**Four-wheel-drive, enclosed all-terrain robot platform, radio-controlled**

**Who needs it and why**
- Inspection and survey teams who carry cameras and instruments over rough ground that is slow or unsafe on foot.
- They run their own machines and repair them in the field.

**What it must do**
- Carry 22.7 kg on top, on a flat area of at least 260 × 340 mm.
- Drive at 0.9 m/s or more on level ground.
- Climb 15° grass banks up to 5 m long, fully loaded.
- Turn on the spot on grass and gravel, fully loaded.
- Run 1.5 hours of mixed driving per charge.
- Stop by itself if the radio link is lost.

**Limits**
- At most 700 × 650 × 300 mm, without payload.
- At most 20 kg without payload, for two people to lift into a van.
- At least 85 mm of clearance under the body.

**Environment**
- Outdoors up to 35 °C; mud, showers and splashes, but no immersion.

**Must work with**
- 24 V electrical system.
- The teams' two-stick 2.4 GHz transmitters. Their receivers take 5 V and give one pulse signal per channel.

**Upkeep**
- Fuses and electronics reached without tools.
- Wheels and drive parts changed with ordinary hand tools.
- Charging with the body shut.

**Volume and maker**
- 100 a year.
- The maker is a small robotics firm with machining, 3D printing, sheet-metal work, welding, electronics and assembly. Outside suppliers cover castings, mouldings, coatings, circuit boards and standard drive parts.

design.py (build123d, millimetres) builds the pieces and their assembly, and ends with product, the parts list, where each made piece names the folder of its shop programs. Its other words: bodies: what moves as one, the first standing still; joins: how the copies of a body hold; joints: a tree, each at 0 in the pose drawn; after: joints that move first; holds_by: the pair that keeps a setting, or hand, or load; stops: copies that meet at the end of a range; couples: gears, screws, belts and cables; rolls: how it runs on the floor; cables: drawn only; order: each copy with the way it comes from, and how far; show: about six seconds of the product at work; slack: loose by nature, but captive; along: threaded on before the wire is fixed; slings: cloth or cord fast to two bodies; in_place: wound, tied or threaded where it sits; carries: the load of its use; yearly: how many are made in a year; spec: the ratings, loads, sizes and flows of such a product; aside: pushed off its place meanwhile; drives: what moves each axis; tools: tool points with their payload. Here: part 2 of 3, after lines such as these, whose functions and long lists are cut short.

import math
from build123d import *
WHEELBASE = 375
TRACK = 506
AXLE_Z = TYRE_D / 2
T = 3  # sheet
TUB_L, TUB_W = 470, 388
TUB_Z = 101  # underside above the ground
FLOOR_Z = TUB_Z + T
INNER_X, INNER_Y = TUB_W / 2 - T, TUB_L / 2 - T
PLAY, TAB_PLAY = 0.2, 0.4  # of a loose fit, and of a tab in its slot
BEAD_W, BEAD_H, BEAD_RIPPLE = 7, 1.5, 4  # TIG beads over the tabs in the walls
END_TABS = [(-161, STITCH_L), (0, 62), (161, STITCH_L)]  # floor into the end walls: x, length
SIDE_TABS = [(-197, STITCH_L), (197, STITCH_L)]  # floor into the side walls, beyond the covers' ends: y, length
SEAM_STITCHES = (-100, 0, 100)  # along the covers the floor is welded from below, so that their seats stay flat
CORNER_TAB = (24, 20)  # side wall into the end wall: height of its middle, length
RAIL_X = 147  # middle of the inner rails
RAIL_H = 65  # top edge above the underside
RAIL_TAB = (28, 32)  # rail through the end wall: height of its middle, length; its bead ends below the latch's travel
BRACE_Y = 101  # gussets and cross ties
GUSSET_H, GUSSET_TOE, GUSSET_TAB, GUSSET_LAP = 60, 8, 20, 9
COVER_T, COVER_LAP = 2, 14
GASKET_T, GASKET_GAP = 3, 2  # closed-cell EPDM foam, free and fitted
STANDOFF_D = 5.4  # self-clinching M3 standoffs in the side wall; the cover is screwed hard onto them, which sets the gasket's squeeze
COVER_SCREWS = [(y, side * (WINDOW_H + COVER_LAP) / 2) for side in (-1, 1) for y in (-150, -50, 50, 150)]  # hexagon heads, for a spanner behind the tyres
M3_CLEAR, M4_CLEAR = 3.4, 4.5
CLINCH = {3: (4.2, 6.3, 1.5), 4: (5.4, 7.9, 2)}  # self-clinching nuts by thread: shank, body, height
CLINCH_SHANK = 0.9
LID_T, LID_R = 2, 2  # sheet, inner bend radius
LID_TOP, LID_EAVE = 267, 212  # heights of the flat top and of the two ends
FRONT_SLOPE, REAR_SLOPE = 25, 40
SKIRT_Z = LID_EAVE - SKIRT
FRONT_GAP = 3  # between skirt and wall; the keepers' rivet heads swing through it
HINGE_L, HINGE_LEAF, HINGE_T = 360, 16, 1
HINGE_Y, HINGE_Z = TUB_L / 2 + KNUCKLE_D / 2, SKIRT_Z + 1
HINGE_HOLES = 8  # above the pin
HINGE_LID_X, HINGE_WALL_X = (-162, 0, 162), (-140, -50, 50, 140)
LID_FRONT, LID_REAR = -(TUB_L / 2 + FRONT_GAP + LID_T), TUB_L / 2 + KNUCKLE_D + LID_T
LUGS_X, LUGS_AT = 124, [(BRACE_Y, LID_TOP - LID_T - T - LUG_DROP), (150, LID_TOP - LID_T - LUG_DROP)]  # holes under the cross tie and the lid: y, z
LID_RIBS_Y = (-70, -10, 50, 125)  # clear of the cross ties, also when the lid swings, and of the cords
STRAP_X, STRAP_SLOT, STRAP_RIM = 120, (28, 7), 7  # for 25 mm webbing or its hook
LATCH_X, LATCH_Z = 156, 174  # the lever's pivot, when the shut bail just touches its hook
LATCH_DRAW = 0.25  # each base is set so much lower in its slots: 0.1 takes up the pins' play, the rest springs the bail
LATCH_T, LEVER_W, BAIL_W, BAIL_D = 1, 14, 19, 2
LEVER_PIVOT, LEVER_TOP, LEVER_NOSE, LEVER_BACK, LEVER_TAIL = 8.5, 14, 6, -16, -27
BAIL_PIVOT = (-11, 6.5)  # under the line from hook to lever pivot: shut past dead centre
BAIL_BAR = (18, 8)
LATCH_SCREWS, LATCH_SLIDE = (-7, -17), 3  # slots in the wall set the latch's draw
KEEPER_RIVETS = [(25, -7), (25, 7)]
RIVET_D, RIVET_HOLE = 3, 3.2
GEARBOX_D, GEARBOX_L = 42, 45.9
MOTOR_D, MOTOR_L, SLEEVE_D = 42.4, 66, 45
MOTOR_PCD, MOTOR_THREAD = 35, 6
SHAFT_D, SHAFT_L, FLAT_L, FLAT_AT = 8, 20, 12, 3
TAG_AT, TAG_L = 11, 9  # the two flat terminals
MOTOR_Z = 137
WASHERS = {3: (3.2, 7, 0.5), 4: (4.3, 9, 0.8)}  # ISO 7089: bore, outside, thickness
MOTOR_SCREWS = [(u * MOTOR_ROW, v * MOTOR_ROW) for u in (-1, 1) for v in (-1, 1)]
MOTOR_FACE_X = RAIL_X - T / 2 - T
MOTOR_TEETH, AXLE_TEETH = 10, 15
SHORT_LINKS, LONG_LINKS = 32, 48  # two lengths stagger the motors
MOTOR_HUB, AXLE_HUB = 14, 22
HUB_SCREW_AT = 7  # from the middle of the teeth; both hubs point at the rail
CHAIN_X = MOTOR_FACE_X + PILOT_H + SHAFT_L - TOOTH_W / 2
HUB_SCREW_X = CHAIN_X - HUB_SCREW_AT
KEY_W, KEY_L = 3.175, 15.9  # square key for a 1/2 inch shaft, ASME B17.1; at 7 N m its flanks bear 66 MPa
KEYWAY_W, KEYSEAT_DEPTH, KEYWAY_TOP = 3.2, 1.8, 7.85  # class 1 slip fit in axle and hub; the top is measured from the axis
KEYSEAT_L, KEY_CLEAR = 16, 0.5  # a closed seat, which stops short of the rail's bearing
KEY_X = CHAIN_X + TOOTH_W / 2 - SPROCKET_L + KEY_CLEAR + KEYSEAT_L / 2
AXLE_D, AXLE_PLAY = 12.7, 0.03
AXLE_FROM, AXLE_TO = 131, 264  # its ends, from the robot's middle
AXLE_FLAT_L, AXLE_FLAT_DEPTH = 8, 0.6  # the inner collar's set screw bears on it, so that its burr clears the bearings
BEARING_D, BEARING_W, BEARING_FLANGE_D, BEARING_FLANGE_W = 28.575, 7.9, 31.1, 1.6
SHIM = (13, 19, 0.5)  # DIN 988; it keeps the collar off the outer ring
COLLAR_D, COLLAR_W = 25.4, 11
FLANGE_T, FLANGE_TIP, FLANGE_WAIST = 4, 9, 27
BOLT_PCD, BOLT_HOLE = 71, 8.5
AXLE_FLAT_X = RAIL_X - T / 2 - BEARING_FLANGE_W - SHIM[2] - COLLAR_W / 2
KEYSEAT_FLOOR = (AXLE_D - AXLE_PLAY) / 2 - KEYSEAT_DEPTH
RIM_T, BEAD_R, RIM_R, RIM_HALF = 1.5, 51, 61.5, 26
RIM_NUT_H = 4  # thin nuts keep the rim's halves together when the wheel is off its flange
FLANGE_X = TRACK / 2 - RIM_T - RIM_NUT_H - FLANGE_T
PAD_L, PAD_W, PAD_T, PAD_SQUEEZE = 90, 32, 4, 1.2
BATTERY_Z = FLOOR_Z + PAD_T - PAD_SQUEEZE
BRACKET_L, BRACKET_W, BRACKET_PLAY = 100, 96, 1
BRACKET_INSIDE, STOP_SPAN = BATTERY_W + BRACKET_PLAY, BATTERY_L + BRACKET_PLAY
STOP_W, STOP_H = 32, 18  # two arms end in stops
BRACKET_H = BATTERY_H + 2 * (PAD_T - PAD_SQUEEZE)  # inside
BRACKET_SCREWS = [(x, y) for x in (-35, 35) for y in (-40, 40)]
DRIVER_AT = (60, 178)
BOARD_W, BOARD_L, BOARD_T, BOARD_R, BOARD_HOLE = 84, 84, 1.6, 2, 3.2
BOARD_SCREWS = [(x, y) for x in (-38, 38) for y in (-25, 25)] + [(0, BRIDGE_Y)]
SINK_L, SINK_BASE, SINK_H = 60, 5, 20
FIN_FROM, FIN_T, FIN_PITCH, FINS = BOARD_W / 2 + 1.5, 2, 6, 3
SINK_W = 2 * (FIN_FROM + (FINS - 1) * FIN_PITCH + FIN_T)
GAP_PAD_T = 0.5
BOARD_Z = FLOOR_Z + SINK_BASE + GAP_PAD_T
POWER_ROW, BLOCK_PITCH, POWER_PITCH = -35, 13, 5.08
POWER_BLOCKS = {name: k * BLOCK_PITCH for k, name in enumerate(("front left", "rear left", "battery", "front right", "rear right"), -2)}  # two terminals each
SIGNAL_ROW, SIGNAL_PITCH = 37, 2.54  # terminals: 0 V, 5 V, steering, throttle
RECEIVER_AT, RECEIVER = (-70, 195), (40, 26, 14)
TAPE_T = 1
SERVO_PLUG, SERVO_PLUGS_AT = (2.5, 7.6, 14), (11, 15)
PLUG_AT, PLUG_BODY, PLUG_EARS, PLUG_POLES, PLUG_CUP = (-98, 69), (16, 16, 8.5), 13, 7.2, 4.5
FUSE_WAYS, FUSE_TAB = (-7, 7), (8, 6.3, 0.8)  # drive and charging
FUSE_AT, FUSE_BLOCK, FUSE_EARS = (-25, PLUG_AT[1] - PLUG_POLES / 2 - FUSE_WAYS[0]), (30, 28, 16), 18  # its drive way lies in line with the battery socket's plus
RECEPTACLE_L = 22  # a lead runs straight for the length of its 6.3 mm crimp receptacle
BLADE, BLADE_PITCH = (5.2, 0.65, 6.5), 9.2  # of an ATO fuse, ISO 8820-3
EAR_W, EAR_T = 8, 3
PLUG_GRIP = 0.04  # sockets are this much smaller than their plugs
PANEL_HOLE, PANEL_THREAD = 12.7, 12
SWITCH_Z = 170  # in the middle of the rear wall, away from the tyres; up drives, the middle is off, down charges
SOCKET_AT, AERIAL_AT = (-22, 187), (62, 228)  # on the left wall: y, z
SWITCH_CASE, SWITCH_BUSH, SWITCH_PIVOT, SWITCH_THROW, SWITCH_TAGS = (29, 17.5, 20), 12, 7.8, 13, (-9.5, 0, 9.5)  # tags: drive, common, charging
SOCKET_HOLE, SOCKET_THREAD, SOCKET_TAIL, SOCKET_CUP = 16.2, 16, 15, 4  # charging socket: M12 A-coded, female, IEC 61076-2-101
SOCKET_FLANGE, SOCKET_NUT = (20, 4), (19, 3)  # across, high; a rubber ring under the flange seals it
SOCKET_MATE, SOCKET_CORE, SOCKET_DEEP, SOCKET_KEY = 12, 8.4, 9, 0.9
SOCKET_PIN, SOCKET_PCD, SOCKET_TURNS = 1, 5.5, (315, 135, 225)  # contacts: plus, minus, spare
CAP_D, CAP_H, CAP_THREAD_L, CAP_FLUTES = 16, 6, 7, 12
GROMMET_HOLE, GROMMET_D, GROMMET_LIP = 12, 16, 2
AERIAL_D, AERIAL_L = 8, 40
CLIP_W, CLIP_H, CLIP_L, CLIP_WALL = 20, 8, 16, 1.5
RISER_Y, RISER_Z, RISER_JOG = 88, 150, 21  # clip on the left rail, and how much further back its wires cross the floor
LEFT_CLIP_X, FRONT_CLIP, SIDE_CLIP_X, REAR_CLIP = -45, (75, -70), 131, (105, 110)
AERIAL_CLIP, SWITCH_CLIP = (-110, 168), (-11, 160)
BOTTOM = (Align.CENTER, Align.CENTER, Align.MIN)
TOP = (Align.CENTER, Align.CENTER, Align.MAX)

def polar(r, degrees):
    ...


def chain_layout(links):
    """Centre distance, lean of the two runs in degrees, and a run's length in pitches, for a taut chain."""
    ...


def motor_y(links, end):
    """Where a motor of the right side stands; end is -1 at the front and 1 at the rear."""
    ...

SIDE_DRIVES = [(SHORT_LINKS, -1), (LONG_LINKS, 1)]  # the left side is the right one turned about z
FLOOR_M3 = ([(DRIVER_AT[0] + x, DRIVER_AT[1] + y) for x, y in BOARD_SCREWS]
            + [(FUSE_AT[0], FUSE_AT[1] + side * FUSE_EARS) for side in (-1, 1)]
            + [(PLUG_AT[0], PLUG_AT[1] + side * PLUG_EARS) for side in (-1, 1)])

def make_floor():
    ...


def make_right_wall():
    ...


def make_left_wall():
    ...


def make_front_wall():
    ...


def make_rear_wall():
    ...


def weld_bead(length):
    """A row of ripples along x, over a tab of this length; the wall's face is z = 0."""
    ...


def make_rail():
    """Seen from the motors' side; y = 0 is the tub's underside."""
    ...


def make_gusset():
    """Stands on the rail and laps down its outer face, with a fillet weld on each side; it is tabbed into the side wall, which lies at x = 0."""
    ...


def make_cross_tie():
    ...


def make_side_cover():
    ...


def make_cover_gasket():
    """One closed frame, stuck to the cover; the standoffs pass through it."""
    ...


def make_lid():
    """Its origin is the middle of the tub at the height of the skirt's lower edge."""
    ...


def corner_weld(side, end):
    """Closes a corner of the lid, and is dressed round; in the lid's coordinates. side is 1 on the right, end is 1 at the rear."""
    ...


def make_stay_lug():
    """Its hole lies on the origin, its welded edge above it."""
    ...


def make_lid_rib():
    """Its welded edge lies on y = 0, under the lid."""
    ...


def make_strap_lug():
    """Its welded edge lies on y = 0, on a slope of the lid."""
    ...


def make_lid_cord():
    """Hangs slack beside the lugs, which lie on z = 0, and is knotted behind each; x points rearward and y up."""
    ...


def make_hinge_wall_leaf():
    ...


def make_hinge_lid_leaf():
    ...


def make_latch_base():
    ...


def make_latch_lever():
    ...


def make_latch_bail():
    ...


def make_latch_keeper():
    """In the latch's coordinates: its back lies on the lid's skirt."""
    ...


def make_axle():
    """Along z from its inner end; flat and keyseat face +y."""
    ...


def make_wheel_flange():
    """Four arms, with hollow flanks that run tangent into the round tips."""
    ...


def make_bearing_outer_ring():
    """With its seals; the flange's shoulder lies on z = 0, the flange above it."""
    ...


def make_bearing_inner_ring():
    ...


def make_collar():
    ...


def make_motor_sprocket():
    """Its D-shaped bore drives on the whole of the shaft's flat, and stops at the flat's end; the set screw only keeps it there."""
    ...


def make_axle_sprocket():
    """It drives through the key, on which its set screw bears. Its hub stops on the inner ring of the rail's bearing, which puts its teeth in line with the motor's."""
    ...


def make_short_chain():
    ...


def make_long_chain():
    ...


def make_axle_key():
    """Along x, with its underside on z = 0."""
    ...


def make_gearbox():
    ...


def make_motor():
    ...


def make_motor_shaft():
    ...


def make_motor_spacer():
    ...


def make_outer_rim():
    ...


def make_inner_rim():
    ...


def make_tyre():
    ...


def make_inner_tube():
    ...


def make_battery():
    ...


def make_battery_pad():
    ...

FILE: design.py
def make_battery_bracket():
    """A hat section along x, its feet on z = 0."""
    inside, outside = BRACKET_INSIDE / 2, BRACKET_INSIDE / 2 + LID_T
    with BuildPart() as bracket:
        with BuildSketch(Plane.YZ) as section:
            Polygon((-BRACKET_W / 2, 0), (-inside, 0), (-inside, BRACKET_H), (inside, BRACKET_H), (inside, 0), (BRACKET_W / 2, 0), (BRACKET_W / 2, LID_T), (outside, LID_T),
                    (outside, BRACKET_H + LID_T), (-outside, BRACKET_H + LID_T), (-outside, LID_T), (-BRACKET_W / 2, LID_T), align=None)
            for y, z, radius in ((inside, 0, LID_R + LID_T), (inside, BRACKET_H, LID_R), (outside, LID_T, LID_R), (outside, BRACKET_H + LID_T, LID_R + LID_T)):
                fillet([v for v in section.vertices() if math.isclose(abs(v.X), y) and math.isclose(v.Y, z, abs_tol=1e-6)], radius)
        extrude(amount=BRACKET_L / 2, both=True)
        with BuildSketch(Plane.XZ):
            with BuildLine():
                for out in (0, LID_T):
                    x, z = STOP_SPAN / 2 + out, BRACKET_H + out
                    FilletPolyline((-x, BRACKET_H - STOP_H), (-x, z), (x, z), (x, BRACKET_H - STOP_H), radius=LID_R + out)
                for side in (-1, 1):
                    Line((side * STOP_SPAN / 2, BRACKET_H - STOP_H), (side * (STOP_SPAN / 2 + LID_T), BRACKET_H - STOP_H))
            make_face()
        extrude(amount=STOP_W / 2, both=True)
        with Locations(*BRACKET_SCREWS):
            Hole(M4_CLEAR / 2)
    return bracket.part


def make_cable_clip():
    with BuildPart() as clip:
        with BuildSketch(Plane.XZ):
            RectangleRounded(CLIP_W, CLIP_H, 1, align=(Align.CENTER, Align.MIN))
            with Locations((0, CLIP_H / 2)):
                RectangleRounded(CLIP_W - 2 * CLIP_WALL, CLIP_H - 2 * CLIP_WALL, 1, mode=Mode.SUBTRACT)
            with Locations((CLIP_W / 4, CLIP_H)):  # the leads snap in here
                Rectangle(1.5, CLIP_H, mode=Mode.SUBTRACT)
        extrude(amount=CLIP_L / 2, both=True)
    return clip.part


def make_driver_board():
    with BuildPart() as board:
        with BuildSketch():
            RectangleRounded(BOARD_W, BOARD_L, BOARD_R)
        extrude(amount=BOARD_T)
        with Locations(*BOARD_SCREWS):
            Hole(BOARD_HOLE / 2)
    return board.part


def sink_section():
    """Outline (x, z) of the heat sink's profile: a plate under the board, and fins on both sides of it."""
    half = [(SINK_W / 2, 0)]
    for k in reversed(range(FINS)):
        x = FIN_FROM + k * FIN_PITCH
        half += [(x + FIN_T, SINK_BASE)] * (k < FINS - 1) + [(x + FIN_T, SINK_H), (x, SINK_H), (x, SINK_BASE)]
    return half + [(-x, z) for x, z in half[::-1]]


def make_heat_sink():
    with BuildPart() as sink:
        with BuildSketch(Plane.XZ):
            Polygon(*sink_section(), align=None)
        extrude(amount=SINK_L / 2, both=True)
        with Locations(*BOARD_SCREWS):
            Hole(M3_CLEAR / 2)
    return sink.part


def make_thermal_pad():
    with BuildPart() as pad:
        with BuildSketch():
            RectangleRounded(BOARD_W, SINK_L, BOARD_R)
        extrude(amount=GAP_PAD_T)
        with Locations(*BOARD_SCREWS):
            Hole(M3_CLEAR / 2)
    return pad.part


def make_receiver():
    with BuildPart() as receiver:
        Box(*RECEIVER, align=BOTTOM)
        fillet(receiver.edges().filter_by(Axis.Z), 2)
        with Locations(*[(x, 0, RECEIVER[2]) for x in SERVO_PLUGS_AT]):  # sockets of channels 1 and 2
            Box(SERVO_PLUG[0] - PLUG_GRIP, SERVO_PLUG[1], SERVO_PLUG[2] / 2, align=TOP, mode=Mode.SUBTRACT)
    return receiver.part


def make_receiver_tape():
    with BuildPart() as tape:
        Box(RECEIVER[0] - 4, RECEIVER[1] - 4, TAPE_T, align=BOTTOM)
    return tape.part


def make_servo_plug():
    with BuildPart() as plug:
        Box(*SERVO_PLUG)
        chamfer(plug.edges().group_by(Axis.Z)[0], 0.4)
    return plug.part


def eared_block(size, ears):
    """A moulded housing with a screw ear on each side."""
    with BuildPart() as block:
        Box(*size, align=BOTTOM)
        fillet(block.edges().filter_by(Axis.Z), 1)
        with BuildSketch():
            SlotCenterToCenter(2 * ears, EAR_W, rotation=90)
        extrude(amount=EAR_T)
        with Locations((0, -ears), (0, ears)):
            Hole(M3_CLEAR / 2)
    return block.part


def make_fuse_holder():
    """Two separate ways, on 6.3 mm tabs."""
    tab_x = (FUSE_BLOCK[0] + FUSE_TAB[0]) / 2
    with BuildPart() as holder:
        add(eared_block(FUSE_BLOCK, FUSE_EARS))
        with Locations(*[(side * tab_x, y, PLUG_BODY[2] / 2) for side in (-1, 1) for y in FUSE_WAYS]):
            Box(*FUSE_TAB)
        with Locations(*[(side * BLADE_PITCH / 2, y, FUSE_BLOCK[2]) for side in (-1, 1) for y in FUSE_WAYS]):
            Box(BLADE[0], BLADE[1] - PLUG_GRIP, BLADE[2], align=TOP, mode=Mode.SUBTRACT)
    return holder.part


def make_fuse():
    with BuildPart() as fuse:
        Box(19.1, 5.1, 12.3, align=BOTTOM)
        fillet(fuse.edges().group_by(Axis.Z)[-1], 0.8)
        with GridLocations(BLADE_PITCH, 0, 2, 1):
            Box(*BLADE, align=TOP)
    return fuse.part


def plug_nose(less=0):
    """Section of an XT60 plug's nose: two corners are cut, so that it goes in one way only."""
    with BuildSketch() as nose:
        Rectangle(PLUG_BODY[1] - 2.5, PLUG_BODY[2] - 2.5 - less)
        chamfer(nose.vertices().group_by(Axis.X)[0], 1.8)
    return nose.sketch


def make_battery_socket():
    with BuildPart() as socket:
        add(eared_block(PLUG_BODY, PLUG_EARS))
        with BuildSketch(Plane.YZ.offset(-PLUG_BODY[0] / 2)):
            with Locations((0, PLUG_BODY[2] / 2)):
                add(plug_nose(PLUG_GRIP))
        extrude(amount=PLUG_BODY[0] / 2, mode=Mode.SUBTRACT)
        with BuildSketch(Plane.YZ.offset(PLUG_BODY[0] / 2)):  # solder cups
            with Locations(*[(side * PLUG_POLES / 2, PLUG_BODY[2] / 2) for side in (-1, 1)]):
                Circle(PLUG_CUP / 2)
        extrude(amount=PLUG_CUP)
    return socket.part


def make_battery_plug():
    with BuildPart() as plug:
        with Locations((-0.75 * PLUG_BODY[0], 0, PLUG_BODY[2] / 2)):
            Box(PLUG_BODY[0] / 2, PLUG_BODY[1], PLUG_BODY[2] - 0.5)
        with BuildSketch(Plane.YZ.offset(-PLUG_BODY[0] / 2)):
            with Locations((0, PLUG_BODY[2] / 2)):
                add(plug_nose())
        extrude(amount=PLUG_BODY[0] / 2)
    return plug.part


def make_main_switch():
    """The case lies behind the panel, under z = 0."""
    with BuildPart() as switch:
        Box(*SWITCH_CASE, align=TOP)
        chamfer(switch.edges().group_by(Axis.Z)[0], 1)
        Cylinder(PANEL_THREAD / 2, SWITCH_BUSH, align=BOTTOM)
        with Locations((0, 0, T)):
            Cylinder(4.35, SWITCH_BUSH, align=BOTTOM, mode=Mode.SUBTRACT)
        with Locations(*[(x, 0, -SWITCH_CASE[2]) for x in SWITCH_TAGS]):
            Box(0.8, 6.3, 8, align=TOP)
    return switch.part


def make_switch_lever():
    """About its pivot, along z."""
    with BuildPart() as lever:
        Sphere(4.3)
        Cone(1.8, 2.5, 16, align=BOTTOM)
        with Locations((0, 0, 16)):
            Sphere(2.5)
    return lever.part


def make_charging_socket():
    """Its flange lies on z = 0; three female contacts lie in its core, and end in solder cups."""
    contacts = [polar(SOCKET_PCD / 2, turn) for turn in SOCKET_TURNS]
    with BuildPart() as socket:
        Cylinder(SOCKET_THREAD / 2, SOCKET_TAIL, align=TOP)
        Cylinder(SOCKET_FLANGE[0] / 2, SOCKET_FLANGE[1], align=BOTTOM)
        chamfer([socket.edges().sort_by(Axis.Z)[end] for end in (0, -1)], 0.4)
        with BuildSketch(Plane.XY.offset(SOCKET_FLANGE[1])):  # the room for the plug
            Circle(SOCKET_MATE / 2)
            Circle(SOCKET_CORE / 2, mode=Mode.SUBTRACT)
            with Locations((0, SOCKET_CORE / 2)):  # the coding's keyway
                Rectangle(SOCKET_KEY, SOCKET_KEY)
            with Locations(*contacts):
                Circle(SOCKET_PIN / 2 + 0.02)
        extrude(amount=-SOCKET_DEEP, mode=Mode.SUBTRACT)
        with Locations((0, 0, SOCKET_FLANGE[1])):
            Cylinder(SOCKET_MATE / 2, 0.5, align=TOP, mode=Mode.SUBTRACT)
        with Locations((0, 0, -SOCKET_TAIL)), Locations(*contacts):
            Cylinder(0.7 * SOCKET_PIN, SOCKET_CUP, align=TOP)
    return socket.part


def make_socket_nut():
    with BuildPart() as nut:
        add(hexagon(*SOCKET_NUT))
        Hole(SOCKET_THREAD / 2)
    return nut.part


def make_socket_cap():
    """Screwed into the socket; its shoulder seals on the flange, at z = 0."""
    with BuildPart() as cap:
        Cylinder(CAP_D / 2, CAP_H, align=BOTTOM)
        chamfer(cap.edges().sort_by(Axis.Z)[-1], 0.5)
        with Locations((0, 0, CAP_H / 4)), PolarLocations(CAP_D / 2 + 0.5, CAP_FLUTES):
            Cylinder(1.2, CAP_H, align=BOTTOM, mode=Mode.SUBTRACT)
        add(shank(SOCKET_MATE, CAP_THREAD_L))
        Cylinder(SOCKET_CORE / 2 + PLAY, CAP_THREAD_L, align=TOP, mode=Mode.SUBTRACT)
    return cap.part


def make_grommet():
    """The panel's outer face lies on z = 0."""
    with BuildPart() as grommet:
        with Locations((0, 0, GROMMET_LIP / 2), (0, 0, -T - GROMMET_LIP / 2)):
            Cylinder(GROMMET_D / 2, GROMMET_LIP)
        fillet(grommet.edges(), 0.4 * GROMMET_LIP)
        Cylinder(GROMMET_HOLE / 2, T, align=TOP)
        Hole(AERIAL_D / 2)
        fillet(grommet.edges().filter_by(GeomType.CIRCLE).filter_by(lambda e: abs(e.radius - AERIAL_D / 2) < 0.01), 0.2 * GROMMET_LIP)
    return grommet.part


def make_aerial():
    with BuildPart() as aerial:
        Cylinder(AERIAL_D / 2 + 0.1, AERIAL_L, align=BOTTOM)
        fillet(aerial.edges().sort_by(Axis.Z)[-1], AERIAL_D / 3)
    return aerial.part


def shank(d, length):
    with BuildPart() as rod:
        Cylinder(d / 2, length, align=TOP)
        chamfer(rod.edges().sort_by(Axis.Z)[0], 0.1 * d)
    return rod.part


def pan_screw(d, length):
    """ISO 7045."""
    head, high = {3: (5.6, 2.4), 4: (8, 3.1)}[d]
    with BuildPart() as screw:
        Cylinder(head / 2, high, align=BOTTOM)
        fillet(screw.edges().sort_by(Axis.Z)[-1], 0.55 * high)
        with BuildSketch(Plane.XY.offset(high)):
            Rectangle(d, d / 5)
            Rectangle(d / 5, d)
        extrude(amount=-0.55 * high, mode=Mode.SUBTRACT)
        add(shank(d, length))
    return screw.part


def make_hinge_wall_screw():
    with BuildPart() as screw:  # ISO 7380 M3 x 6
        Cylinder(2.85, 1.65, align=BOTTOM)
        fillet(screw.edges().sort_by(Axis.Z)[-1], 1.4)
        with BuildSketch(Plane.XY.offset(1.65)):
            RegularPolygon(1, 6, major_radius=False)
        extrude(amount=-1.1, mode=Mode.SUBTRACT)
        add(shank(3, 6))
    return screw.part


def set_screw(d, length):
    """ISO 4026."""
    with BuildPart() as screw:
        add(shank(d, length))
        with BuildSketch():
            RegularPolygon(d / 4, 6, major_radius=False)
        extrude(amount=-0.39 * length, mode=Mode.SUBTRACT)
    return screw.part


def hexagon(flats, high):
    with BuildPart() as block:
        Cylinder(flats / math.sqrt(3), high, align=BOTTOM)
        chamfer(block.edges().filter_by(GeomType.CIRCLE), 0.06 * flats)
        with BuildSketch():
            RegularPolygon(flats / 2, 6, major_radius=False)
        extrude(amount=high, mode=Mode.INTERSECT)
    return block.part


def hex_screw(d, length):
    """ISO 4017."""
    with BuildPart() as screw:
        add(hexagon(*{3: (5.5, 2), 4: (7, 2.8), 8: (13, 5.3)}[d]))
        add(shank(d, length))
    return screw.part


def lock_nut(d):
    """ISO 7040."""
    flats, high, insert = {3: (5.5, 2.4, 1.6), 8: (13, 6.8, 2.4)}[d]
    with BuildPart() as nut:
        add(hexagon(flats, high))
        with Locations((0, 0, high)):
            Cone(0.47 * flats, 0.4 * flats, insert, align=BOTTOM)
        Hole(d / 2)
    return nut.part


def make_rim_nut():
    with BuildPart() as nut:  # ISO 4035 M8
        add(hexagon(13, RIM_NUT_H))
        Hole(4)
    return nut.part


def make_panel_nut():
    with BuildPart() as nut:
        add(hexagon(15, 2.5))
        Hole(PANEL_THREAD / 2)
    return nut.part


def washer(bore, outside, thickness):
    with BuildPart() as ring:
        Cylinder(outside / 2, thickness, align=BOTTOM)
        Hole(bore / 2)
    return ring.part


def clinch_nut(d):
    neck, body, high = CLINCH[d]
    with BuildPart() as nut:
        Cylinder(body / 2, high, align=BOTTOM)
        Cylinder(neck / 2, CLINCH_SHANK, align=TOP)
        Hole(d / 2)
    return nut.part


def make_cover_standoff():
    with BuildPart() as standoff:  # held by its hexagon head, which is clinched flush into the wall's inside at z = 0 and is left off
        Cylinder(STANDOFF_D / 2, T + GASKET_GAP, align=BOTTOM)
        Hole(1.5)
    return standoff.part


def make_keeper_rivet():
    grip = LATCH_T + LID_T
    with BuildPart() as pin:
        with Locations((0, 0, -grip / 2)):
            Cylinder(0.875 * RIVET_D, grip + 1.2 * RIVET_D)
            fillet(pin.edges().filter_by(GeomType.CIRCLE), 0.59 * RIVET_D)
            Cylinder(RIVET_D, grip, mode=Mode.SUBTRACT)
            Cylinder(RIVET_D / 2, grip)
    return pin.part


# Places. A drive's frames have z along its axis, outward from the robot's middle, and y up.
SIDES = [Rot(0, 0, 0), Rot(0, 0, 180)]
FLIP = Rot(180, 0, 0)
UPRIGHT = Plane.YZ.location
DRIVES = [(side, links, end) for side in SIDES for links, end in SIDE_DRIVES]
CORNERS = ["front right", "rear right", "rear left", "front left"]
HUBS = [side * UPRIGHT * Pos(end * WHEELBASE / 2, AXLE_Z) for side, _, end in DRIVES]
MOTORS = [side * UPRIGHT * Pos(motor_y(links, end), MOTOR_Z) for side, links, end in DRIVES]


def chain_turns(links, end):
    """Turn of the chain, of the motor's sprocket (set screw up) and of the axle's (set screw 45 degrees off upright, away from the end wall)."""
    _, lean, run = chain_layout(links)
    line = math.degrees(math.atan2(AXLE_Z - MOTOR_Z, end * WHEELBASE / 2 - motor_y(links, end)))
    small, large = 360 / MOTOR_TEETH, 360 / AXLE_TEETH
    return line, math.remainder(line + lean, small), 45 * end + math.remainder(line + lean + run * large - 45 * end, large)


TURNS = [chain_turns(links, end) for _, links, end in DRIVES]
CHAINS = [motor * Pos(0, 0, CHAIN_X) * Rot(0, 0, turn[0]) for motor, turn in zip(MOTORS, TURNS)]
SHAFTS = [motor * Rot(0, 0, turn[1]) for motor, turn in zip(MOTORS, TURNS)]
AXLES = [hub * Rot(0, 0, turn[2]) for hub, turn in zip(HUBS, TURNS)]
BEARINGS = [hub * place for hub in HUBS for place in (Pos(0, 0, TUB_W / 2), Pos(0, 0, RAIL_X - T / 2) * Rot(0, 180, 0))]
COLLARS = [place for bearing, axle in zip(BEARINGS[0::2], AXLES) for place in (bearing * Pos(0, 0, BEARING_FLANGE_W + SHIM[2] + COLLAR_W / 2), axle * Pos(0, 0, AXLE_FLAT_X))]
WHEELS = [hub * Pos(0, 0, TRACK / 2) for hub in HUBS]
BOLTS = [wheel * Pos(polar(BOLT_PCD / 2, turn)) for wheel in WHEELS for turn in range(0, 360, 90)]
MOTOR_HOLES = [motor * Pos(u, v, RAIL_X + T / 2) for motor in MOTORS for u, v in MOTOR_SCREWS]
COVERS = [side * UPRIGHT * Pos(0, MOTOR_Z, TUB_W / 2 + GASKET_GAP) for side in SIDES]
COVER_HOLES = [cover * Pos(u, v) for cover in COVERS for u, v in COVER_SCREWS]
KEEPERS = [Plane((side * LATCH_X, -TUB_L / 2, LATCH_Z), x_dir=(0, 0, 1), z_dir=(0, -1, 0)).location for side in (1, -1)]
LATCHES = [keeper * Pos(-LATCH_DRAW, 0) for keeper in KEEPERS]
LATCH_HOLES = [latch * Pos(up, 0) for latch in LATCHES for up in LATCH_SCREWS]
STAYS = [UPRIGHT * Pos(0, 0, side * LUGS_X - T / 2) for side in (1, -1)]
STRAP_RISE = (LID_TOP - LID_EAVE) / 2  # the strap lugs stand halfway up the slopes
STRAPS = [Pos(side * STRAP_X, y, LID_EAVE + STRAP_RISE) * Rot(tilt, 0, 0) * Plane.XZ.location for side in (1, -1)
          for y, tilt in ((LID_FRONT + STRAP_RISE / math.tan(math.radians(FRONT_SLOPE)), FRONT_SLOPE), (LID_REAR - STRAP_RISE / math.tan(math.radians(REAR_SLOPE)), -REAR_SLOPE))]
REARWARD = Pos(0, 0, HINGE_Z + HINGE_HOLES) * Rot(-90, 0, 0)
SWITCH = Plane((0, INNER_Y, SWITCH_Z), x_dir=(0, 0, 1), z_dir=(0, 1, 0)).location
SOCKET, AERIAL = [Plane((-INNER_X, y, z), x_dir=(0, 0, 1), z_dir=(-1, 0, 0)).location for y, z in (SOCKET_AT, AERIAL_AT)]
CLIPS = [*[Pos(x, y, FLOOR_Z) * Rot(0, 0, 90) for x, y in ((LEFT_CLIP_X, RISER_Y + RISER_JOG), REAR_CLIP, FRONT_CLIP)],
         *[Pos(x, y, FLOOR_Z) for x, y in ((SIDE_CLIP_X, 0), AERIAL_CLIP, SWITCH_CLIP)], UPRIGHT * Pos(RISER_Y, RISER_Z, T / 2 - RAIL_X)]
END_FACES = [side * Plane.XZ.location * Pos(0, TUB_Z, TUB_L / 2) for side in SIDES]
SIDE_FACES = [side * UPRIGHT * Pos(0, TUB_Z, TUB_W / 2) for side in SIDES]
RADIAL = Rot(-90, 0, 0)  # a set screw that points at the axis from +y

if __name__ == "__main__":
    rail, gusset, tie, cover, lug = make_rail(), make_gusset(), make_cross_tie(), make_side_cover(), make_stay_lug()
    gearbox, motor, shaft, spacer = make_gearbox(), make_motor(), make_motor_shaft(), make_motor_spacer()
    motor_sprocket, axle_sprocket, short_chain, long_chain = make_motor_sprocket(), make_axle_sprocket(), make_short_chain(), make_long_chain()
    axle, flange, collar, key = make_axle(), make_wheel_flange(), make_collar(), make_axle_key()
    outer_ring, inner_ring = make_bearing_outer_ring(), make_bearing_inner_ring()
    tyre, tube, outer_rim, inner_rim, bolt, nut = make_tyre(), make_inner_tube(), make_outer_rim(), make_inner_rim(), hex_screw(8, 25), lock_nut(8)
    base, lever, bail, keeper = make_latch_base(), make_latch_lever(), make_latch_bail(), make_latch_keeper()
    pad, servo_plug, wall_screw = make_battery_pad(), make_servo_plug(), make_hinge_wall_screw()
    m3_nut, m4_nut, hub_screw, collar_screw = clinch_nut(3), clinch_nut(4), set_screw(4, 4), set_screw(6, 6)
    m3x5, m3x8, m3x10, m3x12, m4x8, m4x12 = pan_screw(3, 5), pan_screw(3, 8), pan_screw(3, 10), pan_screw(3, 12), pan_screw(4, 8), hex_screw(4, 12)
    m3_washer, m4_washer, shim, latch_nut = washer(*WASHERS[3]), washer(*WASHERS[4]), washer(*SHIM), lock_nut(3)
    keeper_rivet, cord, clip, fuse = make_keeper_rivet(), make_lid_cord(), make_cable_clip(), make_fuse()
    lid_rib, strap_lug = make_lid_rib(), make_strap_lug()
    gasket, standoff, cover_screw, rim_nut = make_cover_gasket(), make_cover_standoff(), hex_screw(3, 8), make_rim_nut()
    rail_weld, wall_weld, short_weld, long_weld = [weld_bead(length) for _, length in (RAIL_TAB, CORNER_TAB, *END_TABS[:2])]
    axle_r = (AXLE_D - AXLE_PLAY) / 2
    assembly = Compound(children=[
        Pos(0, 0, TUB_Z) * make_floor(),  # Floor-1
        SIDES[0] * UPRIGHT * Pos(0, TUB_Z, INNER_X) * make_right_wall(),  # Right wall-1
        SIDES[1] * UPRIGHT * Pos(0, TUB_Z, INNER_X) * make_left_wall(),  # Left wall-1
        Plane.XZ.location * Pos(0, TUB_Z, INNER_Y) * make_front_wall(),  # Front wall-1
        Plane.XZ.location * Pos(0, TUB_Z, -TUB_L / 2) * make_rear_wall(),  # Rear wall-1
        *[side * UPRIGHT * Pos(0, TUB_Z, RAIL_X + T / 2) * Rot(0, 180, 0) * rail for side in SIDES],  # Rail
        *[side * Plane.XZ.location * Pos(INNER_X, TUB_Z + RAIL_H, y - T / 2) * gusset for side in SIDES for y in (BRACE_Y, -BRACE_Y)],  # Gusset
        *[Pos(0, y, LID_TOP - LID_T - T) * tie for y in (-BRACE_Y, BRACE_Y)],  # Cross tie
        *[face * Pos(x, RAIL_TAB[0]) * Rot(0, 0, 90) * rail_weld for face in END_FACES for x in (-RAIL_X, RAIL_X)],  # Rail weld
        *[face * Pos(side * (TUB_W - BEAD_W) / 2, CORNER_TAB[0]) * Rot(0, 0, 90) * wall_weld for face in END_FACES for side in (-1, 1)],  # Wall weld
        *[face * Pos(x, BEAD_W / 2) * short_weld for face in END_FACES for x, _ in END_TABS[0::2]],  # Short floor weld
        *[face * Pos(END_TABS[1][0], BEAD_W / 2) * long_weld for face in END_FACES],  # Long floor weld
        *[face * Pos(y, RAIL_H + GUSSET_TAB) * Rot(0, 0, 90) * wall_weld for face in SIDE_FACES for y in (-BRACE_Y, BRACE_Y)],  # Wall weld
        *[face * Pos(y, BEAD_W / 2) * short_weld for face in SIDE_FACES for y, _ in SIDE_TABS],  # Short floor weld
        *[face * Pos(y, 0, -BEAD_W / 2) * Rot(90, 0, 0) * short_weld for face in SIDE_FACES for y in SEAM_STITCHES],  # Short floor weld
        *[place * cover for place in COVERS],  # Side cover
        *[place * Pos(0, 0, -GASKET_T) * gasket for place in COVERS],  # Cover gasket
        *[place * Pos(0, 0, -GASKET_GAP - T) * standoff for place in COVER_HOLES],  # Cover standoff
        *[place * Pos(0, 0, COVER_T) * cover_screw for place in COVER_HOLES],  # Cover screw
        *[Pos(x, y, TUB_Z) * FLIP * m3_nut for x, y in FLOOR_M3],  # Floor nut
        *[Pos(x, y, TUB_Z) * FLIP * m4_nut for x, y in BRACKET_SCREWS],  # Bracket nut
        Pos(0, 0, SKIRT_Z) * make_lid(),  # Lid-1
        Pos(0, 0, SKIRT_Z) * corner_weld(1, -1),  # Front right weld-1
        Pos(0, 0, SKIRT_Z) * corner_weld(1, 1),  # Rear right weld-1
        Pos(0, 0, SKIRT_Z) * corner_weld(-1, 1),  # Rear left weld-1
        Pos(0, 0, SKIRT_Z) * corner_weld(-1, -1),  # Front left weld-1
        *[place * Pos(y, z) * lug for y, z in LUGS_AT for place in STAYS],  # Stay lug
        *[Pos(0, y, LID_TOP - LID_T) * Plane.XZ.location * lid_rib for y in LID_RIBS_Y],  # Lid rib
        *[place * strap_lug for place in STRAPS],  # Strap lug
        *[place * cord for place in STAYS],  # Lid cord
        Pos(0, HINGE_Y, HINGE_Z) * make_hinge_wall_leaf(),  # Hinge wall leaf-1
        Pos(0, HINGE_Y, HINGE_Z) * make_hinge_lid_leaf(),  # Hinge lid leaf-1
        *[Pos(x, INNER_Y) * REARWARD * FLIP * m3_nut for x in HINGE_WALL_X],  # Hinge wall nut
        *[Pos(x, TUB_L / 2 + HINGE_T) * REARWARD * wall_screw for x in HINGE_WALL_X],  # Hinge wall screw
        *[Pos(x, LID_REAR - LID_T - HINGE_T) * REARWARD * FLIP * m3_nut for x in HINGE_LID_X],  # Hinge lid nut
        *[Pos(x, LID_REAR) * REARWARD * m3x5 for x in HINGE_LID_X],  # Hinge lid screw
        *[place * base for place in LATCHES],  # Latch base
        *[place * lever for place in LATCHES],  # Latch lever
        *[place * bail for place in LATCHES],  # Latch bail
        *[place * keeper for place in KEEPERS],  # Latch keeper
        *[place * Pos(0, 0, LATCH_T) * latch_nut for place in LATCH_HOLES],  # Latch nut
        *[place * Pos(0, 0, -T) * FLIP * m3_washer for place in LATCH_HOLES],  # Latch washer
        *[place * Pos(0, 0, -T - WASHERS[3][2]) * FLIP * m3x10 for place in LATCH_HOLES],  # Latch screw
        *[place * Pos(up, x, FRONT_GAP + LID_T + LATCH_T) * keeper_rivet for place in KEEPERS for up, x in KEEPER_RIVETS],  # Keeper rivet
        *[place * Pos(0, 0, MOTOR_FACE_X) * gearbox for place in MOTORS],  # Gearbox
        *[place * Pos(0, 0, MOTOR_FACE_X) * motor for place in MOTORS],  # Motor
        *[place * Pos(0, 0, MOTOR_FACE_X) * shaft for place in SHAFTS],  # Motor shaft
        *[place * Pos(0, 0, MOTOR_FACE_X) * spacer for place in MOTORS],  # Motor spacer
        *[place * m4_washer for place in MOTOR_HOLES],  # Motor washer
        *[place * Pos(0, 0, WASHERS[4][2]) * m4x12 for place in MOTOR_HOLES],  # Motor screw
        *[place * Pos(0, 0, CHAIN_X) * motor_sprocket for place in SHAFTS],  # Motor sprocket
        *[place * Pos(0, FLAT_AT + 4, HUB_SCREW_X) * RADIAL * hub_screw for place in SHAFTS],  # Motor set screw
        *[place * short_chain for place in CHAINS[0::2]],  # Short chain
        *[place * long_chain for place in CHAINS[1::2]],  # Long chain
        *[place * Pos(0, 0, CHAIN_X) * axle_sprocket for place in AXLES],  # Axle sprocket
        *[place * Pos(0, KEYSEAT_FLOOR + KEY_W + 4, HUB_SCREW_X) * RADIAL * hub_screw for place in AXLES],  # Axle set screw
        *[place * Pos(0, KEYSEAT_FLOOR, KEY_X) * Plane.ZX.location * key for place in AXLES],  # Axle key
        *[place * Pos(0, 0, AXLE_FROM) * axle for place in AXLES],  # Axle
        *[place * Pos(0, 0, FLANGE_X) * flange for place in HUBS],  # Wheel flange
        *[place * outer_ring for place in BEARINGS],  # Bearing outer ring
        *[place * inner_ring for place in BEARINGS],  # Bearing inner ring
        *[place * Pos(0, 0, BEARING_FLANGE_W) * shim for place in BEARINGS],  # Shim
        *[place * collar for place in COLLARS],  # Collar
        *[place * Pos(0, axle_r - k % 2 * AXLE_FLAT_DEPTH + 6) * RADIAL * collar_screw for k, place in enumerate(COLLARS)],  # Collar screw
        *[place * tyre for place in WHEELS],  # Tyre
        *[place * tube for place in WHEELS],  # Inner tube
        *[place * outer_rim for place in WHEELS],  # Outer rim
        *[place * FLIP * inner_rim for place in WHEELS],  # Inner rim
        *[place * Pos(0, 0, RIM_T) * bolt for place in BOLTS],  # Wheel bolt
        *[place * Pos(0, 0, -RIM_T) * FLIP * rim_nut for place in BOLTS],  # Rim nut
        *[place * Pos(0, 0, -RIM_T - RIM_NUT_H - FLANGE_T) * FLIP * nut for place in BOLTS],  # Wheel nut

        Pos(0, 0, BATTERY_Z) * make_battery(),  # Battery-1
        *[Pos(x, 0, z) * pad for x, z in ((-0.6 * PAD_L, FLOOR_Z), (0.6 * PAD_L, FLOOR_Z), (0, FLOOR_Z + BRACKET_H - PAD_T))],  # Battery pad
        Pos(0, 0, FLOOR_Z) * make_battery_bracket(),  # Battery bracket-1
        *[Pos(x, y, FLOOR_Z + LID_T) * m4x8 for x, y in BRACKET_SCREWS],  # Bracket screw
        *[place * clip for place in CLIPS],  # Cable clip
        Pos(*DRIVER_AT, FLOOR_Z) * make_heat_sink(),  # Heat sink-1
        Pos(*DRIVER_AT, FLOOR_Z + SINK_BASE) * make_thermal_pad(),  # Thermal pad-1
        Pos(*DRIVER_AT, BOARD_Z) * make_driver_board(),  # Driver board-1
        *[Pos(x, y, BOARD_Z + BOARD_T) * m3x12 for x, y in FLOOR_M3[:len(BOARD_SCREWS)]],  # Board screw
        Pos(*RECEIVER_AT, FLOOR_Z) * make_receiver_tape(),  # Receiver tape-1
        Pos(*RECEIVER_AT, FLOOR_Z + TAPE_T) * make_receiver(),  # Receiver-1
        *[Pos(RECEIVER_AT[0] + x, RECEIVER_AT[1], FLOOR_Z + TAPE_T + RECEIVER[2]) * servo_plug for x in SERVO_PLUGS_AT],  # Servo plug
        Pos(*FUSE_AT, FLOOR_Z) * make_fuse_holder(),  # Fuse holder-1
        Pos(*FUSE_AT, FLOOR_Z) * Pos(0, FUSE_WAYS[0], FUSE_BLOCK[2]) * fuse,  # Drive fuse-1
        Pos(*FUSE_AT, FLOOR_Z) * Pos(0, FUSE_WAYS[1], FUSE_BLOCK[2]) * fuse,  # Charging fuse-1
        Pos(*PLUG_AT, FLOOR_Z) * make_battery_socket(),  # Battery socket-1
        Pos(*PLUG_AT, FLOOR_Z) * make_battery_plug(),  # Battery plug-1
        *[Pos(x, y, FLOOR_Z + EAR_T) * m3x8 for x, y in FLOOR_M3[len(BOARD_SCREWS):]],  # Holder screw
        SWITCH * make_main_switch(),  # Main switch-1
        SWITCH * Pos(0, 0, SWITCH_PIVOT) * make_switch_lever(),  # Switch lever-1
        SWITCH * Pos(0, 0, T) * make_panel_nut(),  # Panel nut-1
        SOCKET * Pos(0, 0, T) * make_charging_socket(),  # Charging socket-1
        SOCKET * FLIP * make_socket_nut(),  # Socket nut-1
        SOCKET * Pos(0, 0, T + SOCKET_FLANGE[1]) * make_socket_cap(),  # Socket cap-1
        AERIAL * Pos(0, 0, T) * make_grommet(),  # Grommet-1
        AERIAL * Pos(0, 0, -AERIAL_L / 4) * make_aerial(),  # Aerial-1
    ])


def named(piece, *numbers):
    return [f"{piece}-{n}" for n in numbers]


def share(piece, k, each):
    """The copies of a piece that belong to the k-th group, counted from 0."""
    return named(piece, *range(k * each + 1, (k + 1) * each + 1))


def spot(place, x=0, y=0, z=0):
    return [round(v, 3) for v in (place * Pos(x, y, z)).position]


def way(place, x=0, y=0, z=0):
    return [round(v, 4) for v in (place * Pos(x, y, z)).position - place.position]


def put(copies, direction, travel):
    return {"put": copies, "from": direction, "travel": travel}


def thread(d, pitch, start, end, male=False):
    return {"male": male, "d": d, "pitch": pitch, "from": start, "to": end}


def lead(d, colour, *corners):
    """A wire that runs straight from corner to corner, and round each on a radius of 3.5 diameters."""
    points = [Vector(p) for p in corners]
    ways = [(b - a).normalized() for a, b in zip(points, points[1:])]
    through = [(points[0], ways[0])]
    for corner, before, after in zip(points[1:], ways, ways[1:]):
        cut = 3.5 * d * math.tan(math.radians(before.get_angle(after) / 2))
        through += [(corner - before * cut, before), (corner + after * cut, after)]
    through.append((points[-1], ways[-1]))
    return {"d": d, "finish": f"{colour} plastic", "through": [["frame", [round(v, 2) for v in p], [round(v, 3) for v in w]] for p, w in through]}


def bought(name, material, finish, grams, **more):
    return {"bought": name, "material": material, "finish": finish, "grams": grams, **more}


def made(folder, material="aluminium 5052-H32", finish="brushed aluminium"):
    return {"folder": folder, "material": material, "finish": finish}


UP, DOWN, FORWARD, BACKWARD = [0, 0, 1], [0, 0, -1], [0, -1, 0], [0, 1, 0]
OUTWARD, INWARD = [way(hub, z=1) for hub in HUBS], [way(hub, z=-1) for hub in HUBS]
GEARMOTOR = "planetary gear motor IG42, 42 mm, 24 V, 49:1, 122 rpm, 1.6 N m, 2.1 A"
BEARING = "flanged sealed ball bearing FR8-2RS, 12.7 x 28.575 x 7.9"
WHEEL = "pneumatic wheel 3.00-4, diamond tread, inner tube, two-part steel rim, 150 kg"
LATCH = "toggle latch 46 x 19, wire bail, zinc steel, 300 N"
HINGE = f"piano hinge 32 x 1, without holes, cut to {HINGE_L}, zinc steel"
FILLER = "TIG filler rod ER5356, as laid"
TOGGLE = "toggle switch M12, on-off-on, SPDT, sealed lever, 30 A 30 V DC, 15 A 48 V DC"
SUPPLY_WIRE, MOTOR_WIRE, CHARGE_WIRE, SIGNAL_WIRE = 3.4, 2.2, 1.8, 1.3  # 2.5, 1, 0.5 and 0.25 mm2

# Ends of the wires
POLES = {name: [DRIVER_AT[0] + x + side * POWER_PITCH / 2 for side in (-1, 1)] for name, x in POWER_BLOCKS.items()}
FEED_X, RETURN_X = POLES["battery"]
POLE_Y, POLE_Z = DRIVER_AT[1] + POWER_ROW, BOARD_Z + BOARD_T + 3
SIGNAL_Y = DRIVER_AT[1] + SIGNAL_ROW
TAG_X = MOTOR_FACE_X - GEARBOX_L - MOTOR_L - TAG_L + 1
HARNESS_Z, RISER_X = FLOOR_Z + CLIP_H / 2, T / 2 - RAIL_X + CLIP_H / 2
PLUG_Z, CROSSING_Z = FLOOR_Z + PLUG_BODY[2] / 2, HARNESS_Z + SUPPLY_WIRE + 0.6
PLUS_Y, MINUS_Y = PLUG_AT[1] - PLUG_POLES / 2, PLUG_AT[1] + PLUG_POLES / 2
PLUG_END, SOCKET_END = PLUG_AT[0] - PLUG_BODY[0], PLUG_AT[0] + PLUG_BODY[0] / 2 + PLUG_CUP - 1
FUSE_IN, FUSE_OUT = [FUSE_AT[0] + side * (FUSE_BLOCK[0] / 2 + FUSE_TAB[0] - 1) for side in (-1, 1)]
FUSE_CLEAR = FUSE_AT[0] + FUSE_BLOCK[0] / 2 + RECEPTACLE_L
DRIVE_Y, CHARGE_Y = [FUSE_AT[1] + y for y in FUSE_WAYS]
CHARGE_PLUS, CHARGE_MINUS = [spot(SOCKET * Pos(polar(SOCKET_PCD / 2, turn)), z=T - SOCKET_TAIL - SOCKET_CUP + 1) for turn in SOCKET_TURNS[:2]]
RISERS = [RISER_Y + y for y in (-6, -2.5, 1.5)]  # charging minus and plus, aerial
LANES = [y + RISER_JOG for y in RISERS]


def riser(k, tag):
    """From a tag on the left wall, down through the clip on the rail, and into its lane across the floor."""
    _, y, z = tag
    return [tag, (RISER_X, y, z), (RISER_X, RISERS[k], z), (RISER_X, RISERS[k], HARNESS_Z), (RISER_X + 30, LANES[k], HARNESS_Z)]


def switch_lead(k):
    """From a tag of the main switch, counted from below, down and forward through its clip."""
    x, y, z = spot(SWITCH, SWITCH_TAGS[k], 0, -SWITCH_CASE[2] - 7)
    lane, stagger = SWITCH_CLIP[0] + (1 - k) * 5, k * 5
    return [(x, y, z), (x, y - RECEPTACLE_L - 5 - stagger, z), (lane, SWITCH_CLIP[1] + CLIP_L + 6, HARNESS_Z), (lane, SWITCH_CLIP[1] - CLIP_L - 2 - stagger, HARNESS_Z)]


def motor_leads(k, first):
    """Both leads of a motor, from lane first on. Those from the front run in clips round the battery's right end, so that it lifts out."""
    _, y, _ = MOTORS[k].position
    side, leads = round(OUTWARD[k][0]), []
    poles = POLES[CORNERS[k]][::side]  # a block's first pole is plus when driving ahead; the left motors face the other way, so their leads are crossed
    for n, (colour, pole) in enumerate(zip(("red", "black"), poles)):
        x, z, off = side * (9 + 3 * n), MOTOR_Z + (1 - 2 * n) * TAG_AT, 3 * (first + n - 1.5)
        front, rear = FRONT_CLIP[1] - off, REAR_CLIP[1] + off
        path, over = [(side * TAG_X, y, z), (x, y, z)], x + 40 * (side < 0)  # those from the left cross the middle on a slant
        if y < 0:
            path += [(over, front, HARNESS_Z), (SIDE_CLIP_X + off, front, HARNESS_Z), (SIDE_CLIP_X + off, rear, HARNESS_Z),
                     (REAR_CLIP[0] - CLIP_L, rear, HARNESS_Z), (pole, rear, POLE_Z + 3)]
        else:
            path += [(over, rear, z), (pole, rear, z)]
        leads.append(lead(MOTOR_WIRE, colour, *path, (pole, POLE_Y - 14, POLE_Z), (pole, POLE_Y, POLE_Z)))
    return leads


def signal_lead(k, colour, plug, pin):
    """From a signal terminal of the driver to a plug on the receiver."""
    x, z = DRIVER_AT[0] + (k - 1.5) * SIGNAL_PITCH, FLOOR_Z + 33 + 2 * k
    end = (RECEIVER_AT[0] + SERVO_PLUGS_AT[plug], RECEIVER_AT[1] + pin * SIGNAL_PITCH, FLOOR_Z + TAPE_T + RECEIVER[2] + SERVO_PLUG[2] / 2)
    return lead(SIGNAL_WIRE, colour, (x, SIGNAL_Y, POLE_Z), (x, INNER_Y - 7, POLE_Z), (x, INNER_Y - 7, z), (*end[:2], z), end)


def motor_steps(k):
    """The motor of one corner, let in from above and screwed on through the open side window."""
    n, out = k + 1, OUTWARD[k]
    clear = math.copysign(BRACE_Y - 60, MOTORS[k].position.Y) - MOTORS[k].position.Y
    return [
        {"group": f"motor {n}", "steps": [{"put": [f"Gearbox-{n}", f"Motor-{n}", f"Motor shaft-{n}"]}, put([f"Motor spacer-{n}"], out, 30)]},
        {"put": [f"@motor {n}"], "path": [[INWARD[k][0] * 30, 0, 0], [0, 0, 60], [0, round(clear, 1), 0], [0, 0, 110]]},
        put(share("Motor washer", k, 4), out, 55),
        put(share("Motor screw", k, 4), out, 65),
        put([f"Motor sprocket-{n}"], out, 50),
        put([f"Motor set screw-{n}"], way(SHAFTS[k], y=1), 15),
    ]


def axle_steps(k):
    """Bearings, axle and chain of one corner. Wheel and axle are joined on the bench, where a straight socket reaches every nut."""
    n, out, inward = k + 1, OUTWARD[k], INWARD[k]
    outer, inner, onto_flat = 2 * k + 1, 2 * k + 2, way(AXLES[k], y=1)
    return [
        put([f"Bearing outer ring-{outer}", f"Bearing inner ring-{outer}"], out, 20),
        put([f"Bearing outer ring-{inner}", f"Bearing inner ring-{inner}"], inward, 20),
        {"put": [f"Axle sprocket-{n}"], "path": [[out[0] * 5, 0, 0], [0, 0, 160]]},
        {"group": f"wheel {n}", "steps": [{"put": [f"{piece}-{n}" for piece in ("Tyre", "Inner tube", "Outer rim", "Inner rim")]},
                                          put(share("Wheel bolt", k, 4), out, 65), put(share("Rim nut", k, 4), inward, 45)]},
        {"group": f"axle {n}", "steps": [{"put": [f"Axle-{n}"]}, put([f"Wheel flange-{n}"], inward, 125), put([f"@wheel {n}"], out, 60), put(share("Wheel nut", k, 4), inward, 125),
                                         put([f"Collar-{outer}"], inward, 85), put([f"Collar screw-{outer}"], UP, 15), put([f"Shim-{outer}"], inward, 85)]},
        put([f"@axle {n}"], out, 85),
        {**put([f"Axle key-{n}"], onto_flat, 15), "aside": {f"Axle sprocket-{n}": [out[0] * (KEYSEAT_L + 2), 0, 0]}},  # the sprocket waits by the side wall, and slides back over the key
        put([f"Axle set screw-{n}"], onto_flat, 15),
        put([f"Shim-{inner}"], inward, 20),
        put([f"Collar-{inner}"], inward, 20),
        put([f"Collar screw-{inner}"], onto_flat, 15),
        {"put": [CHAIN_COPIES[k]], "in_place": "wound"},  # laid on open and closed by its connecting link; its links don't travel
    ]


def latches(lever, bail=None):
    """Both latches with their levers lifted so far; unless its angle is given, the bail's bar slides up the middle of its hook."""
    if bail is None:
        pivot, reach = Vector(0, LEVER_PIVOT), Vector(BAIL_BAR) - Vector(BAIL_PIVOT)
        eye = pivot + (Vector(BAIL_PIVOT) - pivot).rotate(Axis.Z, -lever)
        bail = round(lever + math.degrees(math.asin((BAIL_BAR[1] + BAIL_D / 4 - eye.Y) / reach.length) - math.atan2(reach.Y, reach.X)), 1)
    return {f"{hand} {part}": angle for hand in HANDS for part, angle in (("lever", lever), ("bail", bail))}


CHAIN_COPIES = ["Short chain-1", "Long chain-1", "Short chain-2", "Long chain-2"]
WALLS = ["Right wall-1", "Left wall-1"]
ENDS = ["Front wall-1", "Rear wall-1"]
RAILS = named("Rail", 1, 2)
HANDS = ["right", "left"]
BEADS = {"Rail weld": (2, 0.5), "Wall weld": (2, 0.3), "Short floor weld": (2, 0.7), "Long floor weld": (1, 0.9)}  # copies on each end wall, grams
END_BEADS = [[bead for piece, (each, _) in BEADS.items() for bead in share(piece, k, each)] for k in (0, 1)]
SIDE_BEADS = [share("Wall weld", 2 + k, 2) + share("Short floor weld", 2 + k, 2) for k in (0, 1)]
SEAM_BEADS = named("Short floor weld", *range(9, 15))
LID_WELDS = [f"{corner.capitalize()} weld" for corner in CORNERS]
UNDER_TIE = [[0, 0, 70], [0, -60, 0], [0, 0, 100]]  # the way in for what stands under the rear cross tie

product = {
    "name": "4WD enclosed all-terrain robot platform",
    "yearly": 100,
    "pieces": {
        "Floor": made("floor"),
        "Right wall": made("right_wall"),
        "Left wall": made("left_wall"),
        "Front wall": made("front_wall"),
        "Rear wall": made("rear_wall"),
        "Rail": made("rail"),
        "Gusset": made("gusset"),
        "Cross tie": made("cross_tie"),
        "Side cover": made("side_cover"),
        "Cover gasket": made("cover_gasket", "foam", "black foam"),
        "Lid": made("lid"),
        "Stay lug": made("stay_lug"),
        "Lid rib": made("lid_rib"),
        "Strap lug": made("strap_lug"),
        "Motor spacer": made("motor_spacer"),
        "Battery bracket": made("battery_bracket"),
        "Axle": made("axle", "structural steel S355", "black paint"),
        "Wheel flange": made("wheel_flange", "mild steel S235", "black paint"),
        "Battery pad": made("battery_pad", "foam", "black foam"),
        "Heat sink": made("heat_sink", "aluminium 6063-T6", "aluminium"),
        "Thermal pad": made("thermal_pad", "silicone", "grey rubber"),
        "Driver board": made("driver_board", "FR4", "green plastic"),
        **{piece: bought(f"{FILLER}: {piece.lower()}", "aluminium 5052-H32", "aluminium", grams) for piece, (_, grams) in BEADS.items()},
        **{piece: bought(f"{FILLER}: {piece.lower()}", "aluminium 5052-H32", "brushed aluminium", 0.2) for piece in LID_WELDS},
        "Hinge wall leaf": bought(HINGE, "zinc steel", "zinc steel", 70),
        "Hinge lid leaf": bought(HINGE, "zinc steel", "zinc steel", 55),
        "Lid cord": bought("braided polyester cord, 3 mm, 2 kN", "fabric", "black fabric", 1.8, flexible=True),
        "Latch base": bought(LATCH, "zinc steel", "zinc steel", 3.7),
        "Latch lever": bought(LATCH, "zinc steel", "zinc steel", 6.1),
        "Latch bail": bought(LATCH, "spring steel", "zinc steel", 2, flexible=True),
        "Latch keeper": bought("catch plate for toggle latch 46, 22 wide, zinc steel, 400 N", "zinc steel", "zinc steel", 1.8),
        "Gearbox": bought(GEARMOTOR, "steel", "blackened steel", 250, threads=[thread(4, 0.7, [u, v, 0], [u, v, -MOTOR_THREAD]) for u, v in MOTOR_SCREWS]),
        "Motor": bought(GEARMOTOR, "zinc steel", "zinc steel", 290),
        "Motor shaft": bought(GEARMOTOR, "steel C45", "steel", 13),
        "Motor sprocket": bought("sprocket 25B10 (04C-1), 10 teeth, D-bore 8 x 7", "steel C45", "steel", 14, threads=[thread(4, 0.7, [0, MOTOR_HUB / 2, -HUB_SCREW_AT], [0, FLAT_AT, -HUB_SCREW_AT])]),
        "Axle sprocket": bought("sprocket 25B15 (04C-1), 15 teeth, finished bore 12.7, keyway 1/8 inch", "steel C45", "steel", 31, threads=[thread(4, 0.7, [0, AXLE_HUB / 2, -HUB_SCREW_AT], [0, KEYWAY_TOP, -HUB_SCREW_AT])]),
        "Short chain": bought(f"roller chain 04C-1 (ANSI 25), simplex, {SHORT_LINKS} pitches with connecting link", "steel", "blackened steel", 29),
        "Long chain": bought(f"roller chain 04C-1 (ANSI 25), simplex, {LONG_LINKS} pitches with connecting link", "steel", "blackened steel", 43),
        "Axle key": bought("parallel key, round ends, 1/8 x 1/8 x 5/8 inch, ASME B17.1", "steel C45", "steel", 1.2),
        "Bearing outer ring": bought(BEARING, "bearing steel 100Cr6", "steel", 15),
        "Bearing inner ring": bought(BEARING, "bearing steel 100Cr6", "steel", 7),
        "Shim": bought("shim ring 13 x 19 x 0.5, steel, DIN 988", "steel", "steel", 0.6),
        "Collar": bought("set-screw shaft collar 12.7 x 25.4 x 11, zinc steel", "zinc steel", "zinc steel", 31, threads=[thread(6, 1, [0, COLLAR_D / 2, 0], [0, AXLE_D / 2, 0])]),
        "Tyre": bought(WHEEL, "rubber", "black rubber", 860),
        "Inner tube": bought(WHEEL, "butyl rubber", "black rubber", 160),
        "Outer rim": bought(WHEEL, "steel", "black paint", 230),
        "Inner rim": bought(WHEEL, "steel", "black paint", 228),
        "Battery": bought("Li-ion battery pack 25.2 V 10.5 Ah, 7S3P 18650 cells, 30 A protection circuit", "sleeved cells", "#2f7d46 plastic", 1150),
        "Battery plug": bought("XT60 plug, 30 A", "PA6", "yellow plastic", 4),
        "Battery socket": bought("XT60 socket with screw ears, 30 A", "PA6", "yellow plastic", 6),
        "Fuse holder": bought("fuse block for two ATO blade fuses, separate ways, 58 V 30 A, 6.3 mm tabs", "PA6", "black plastic", 20),
        "Drive fuse": bought("ATO blade fuse 58 V 25 A", "PA6", "white plastic", 1.5),
        "Charging fuse": bought("ATO blade fuse 58 V 3 A", "PA6", "#8a5fb0 plastic", 1.5),
        "Main switch": bought(TOGGLE, "thermoset plastic", "black plastic", 22, threads=[thread(PANEL_THREAD, 1, [0, 0, 0], [0, 0, SWITCH_BUSH], True)]),
        "Switch lever": bought(TOGGLE, "brass", "chrome", 5.5),
        "Charging socket": bought("circular connector M12 A, 3 pins, panel, front mount, 250 V, 4 A, female, IP67", "brass, nickel plated", "nickel", 20.6, threads=[
            thread(SOCKET_THREAD, 1.5, [0, 0, 0], [0, 0, -SOCKET_TAIL], True), thread(SOCKET_MATE, 1, [0, 0, SOCKET_FLANGE[1]], [0, 0, SOCKET_FLANGE[1] - SOCKET_DEEP])]),
        "Socket nut": bought("hex lock nut M16x1.5, 19 across flats, 3 high", "brass", "nickel", 2.8, threads=[thread(SOCKET_THREAD, 1.5, [0, 0, 0], [0, 0, SOCKET_NUT[1]])]),
        "Socket cap": bought("sealing screw cap for a female M12 connector, IP67", "PA6", "black plastic", 1.7, threads=[thread(SOCKET_MATE, 1, [0, 0, 0], [0, 0, -CAP_THREAD_L], True)]),
        "Panel nut": bought("hex lock nut M12x1, 15 across flats, 2.5 high", "brass", "nickel", 1.7, threads=[thread(PANEL_THREAD, 1, [0, 0, 0], [0, 0, 2.5])]),
        "Receiver": bought("radio-control receiver 2.4 GHz, 6 channels, fail-safe, 5 V 35 mA", "ABS", "black plastic", 10),
        "Receiver tape": bought("double-sided foam tape, 1 mm", "foam", "grey foam", 0.3),
        "Servo plug": bought("servo plug, 3 poles, 2.54 mm", "PA6", "black plastic", 0.4),
        "Aerial": bought("sleeve aerial 2.4 GHz with coaxial lead", "TPE", "black plastic", 3),
        "Grommet": bought("rubber grommet for a 12 mm hole, 12 x 8, 3 mm panel", "rubber", "black rubber", 1.03, flexible=True),
        "Cable clip": bought("self-adhesive cable clip, 20 x 16, nylon", "PA6", "black plastic", 1.3),
        "Cover standoff": bought("self-clinching standoff M3 x 5, through thread, 5.4 barrel, steel", "zinc steel", "zinc steel", 0.7, threads=[thread(3, 0.5, [0, 0, T + GASKET_GAP], [0, 0, 0])]),
        # Every screw without a lock nut goes in with threadlocker.
        "Cover screw": {"bought": "ISO4017 M3x8"},
        "Holder screw": {"bought": "ISO7045 M3x8"},
        "Board screw": {"bought": "ISO7045 M3x12"},
        "Hinge lid screw": {"bought": "ISO7045 M3x5"},
        "Hinge wall screw": {"bought": "ISO7380 M3x6"},
        "Bracket screw": {"bought": "ISO7045 M4x8"},
        "Motor screw": {"bought": "ISO4017 M4x12"},  # hexagon heads: a spanner reaches them behind the chain, from under the lid
        "Motor washer": {"bought": "ISO7089 M4"},
        "Motor set screw": {"bought": "ISO4026 M4x4"},
        "Axle set screw": {"bought": "ISO4026 M4x4"},
        "Collar screw": {"bought": "ISO4026 M6x6"},
        "Wheel bolt": {"bought": "ISO4017 M8x25"},  # locked in the rim by their thin nuts, they are the wheel's studs
        "Rim nut": {"bought": "ISO4035 M8"},
        "Wheel nut": {"bought": "ISO7040 M8"},  # these free the inflated wheel; a socket reaches the lowest one from under the tub
        "Floor nut": {"bought": "CLINCH M3"},
        "Hinge wall nut": {"bought": "CLINCH M3"},
        "Hinge lid nut": {"bought": "CLINCH M3"},
        "Bracket nut": {"bought": "CLINCH M4"},
        "Latch screw": {"bought": "ISO7045 M3x10"},
        "Latch washer": {"bought": "ISO7089 M3"},
        "Latch nut": {"bought": "ISO10511 M3"},
        "Keeper rivet": {"bought": "RIVET 3x3"},
    },
    "bodies": {
        "frame": ["Floor-1"],
        **{f"{corner} wheel": [*[f"{piece}-{k + 1}" for piece in ("Axle", "Wheel flange", "Axle sprocket", "Axle set screw", "Axle key", "Tyre", "Inner tube", "Outer rim", "Inner rim")],
                               *share("Bearing inner ring", k, 2), *share("Shim", k, 2), *share("Collar", k, 2), *share("Collar screw", k, 2), *share("Wheel bolt", k, 4), *share("Rim nut", k, 4), *share("Wheel nut", k, 4)]
           for k, corner in enumerate(CORNERS)},
        **{f"{corner} motor": [f"{piece}-{k + 1}" for piece in ("Motor shaft", "Motor sprocket", "Motor set screw")] for k, corner in enumerate(CORNERS)},
        "lid": ["Lid-1", *[f"{weld}-1" for weld in LID_WELDS], *named("Stay lug", 3, 4), *named("Lid rib", 1, 2, 3, 4), *named("Strap lug", 1, 2, 3, 4), "Hinge lid leaf-1", *share("Hinge lid nut", 0, 3), *share("Hinge lid screw", 0, 3), *share("Latch keeper", 0, 2), *share("Keeper rivet", 0, 4)],
        **{f"{hand} {part}": [f"Latch {part}-{k + 1}"] for k, hand in enumerate(HANDS) for part in ("lever", "bail")},
        "switch": ["Switch lever-1"],
    },
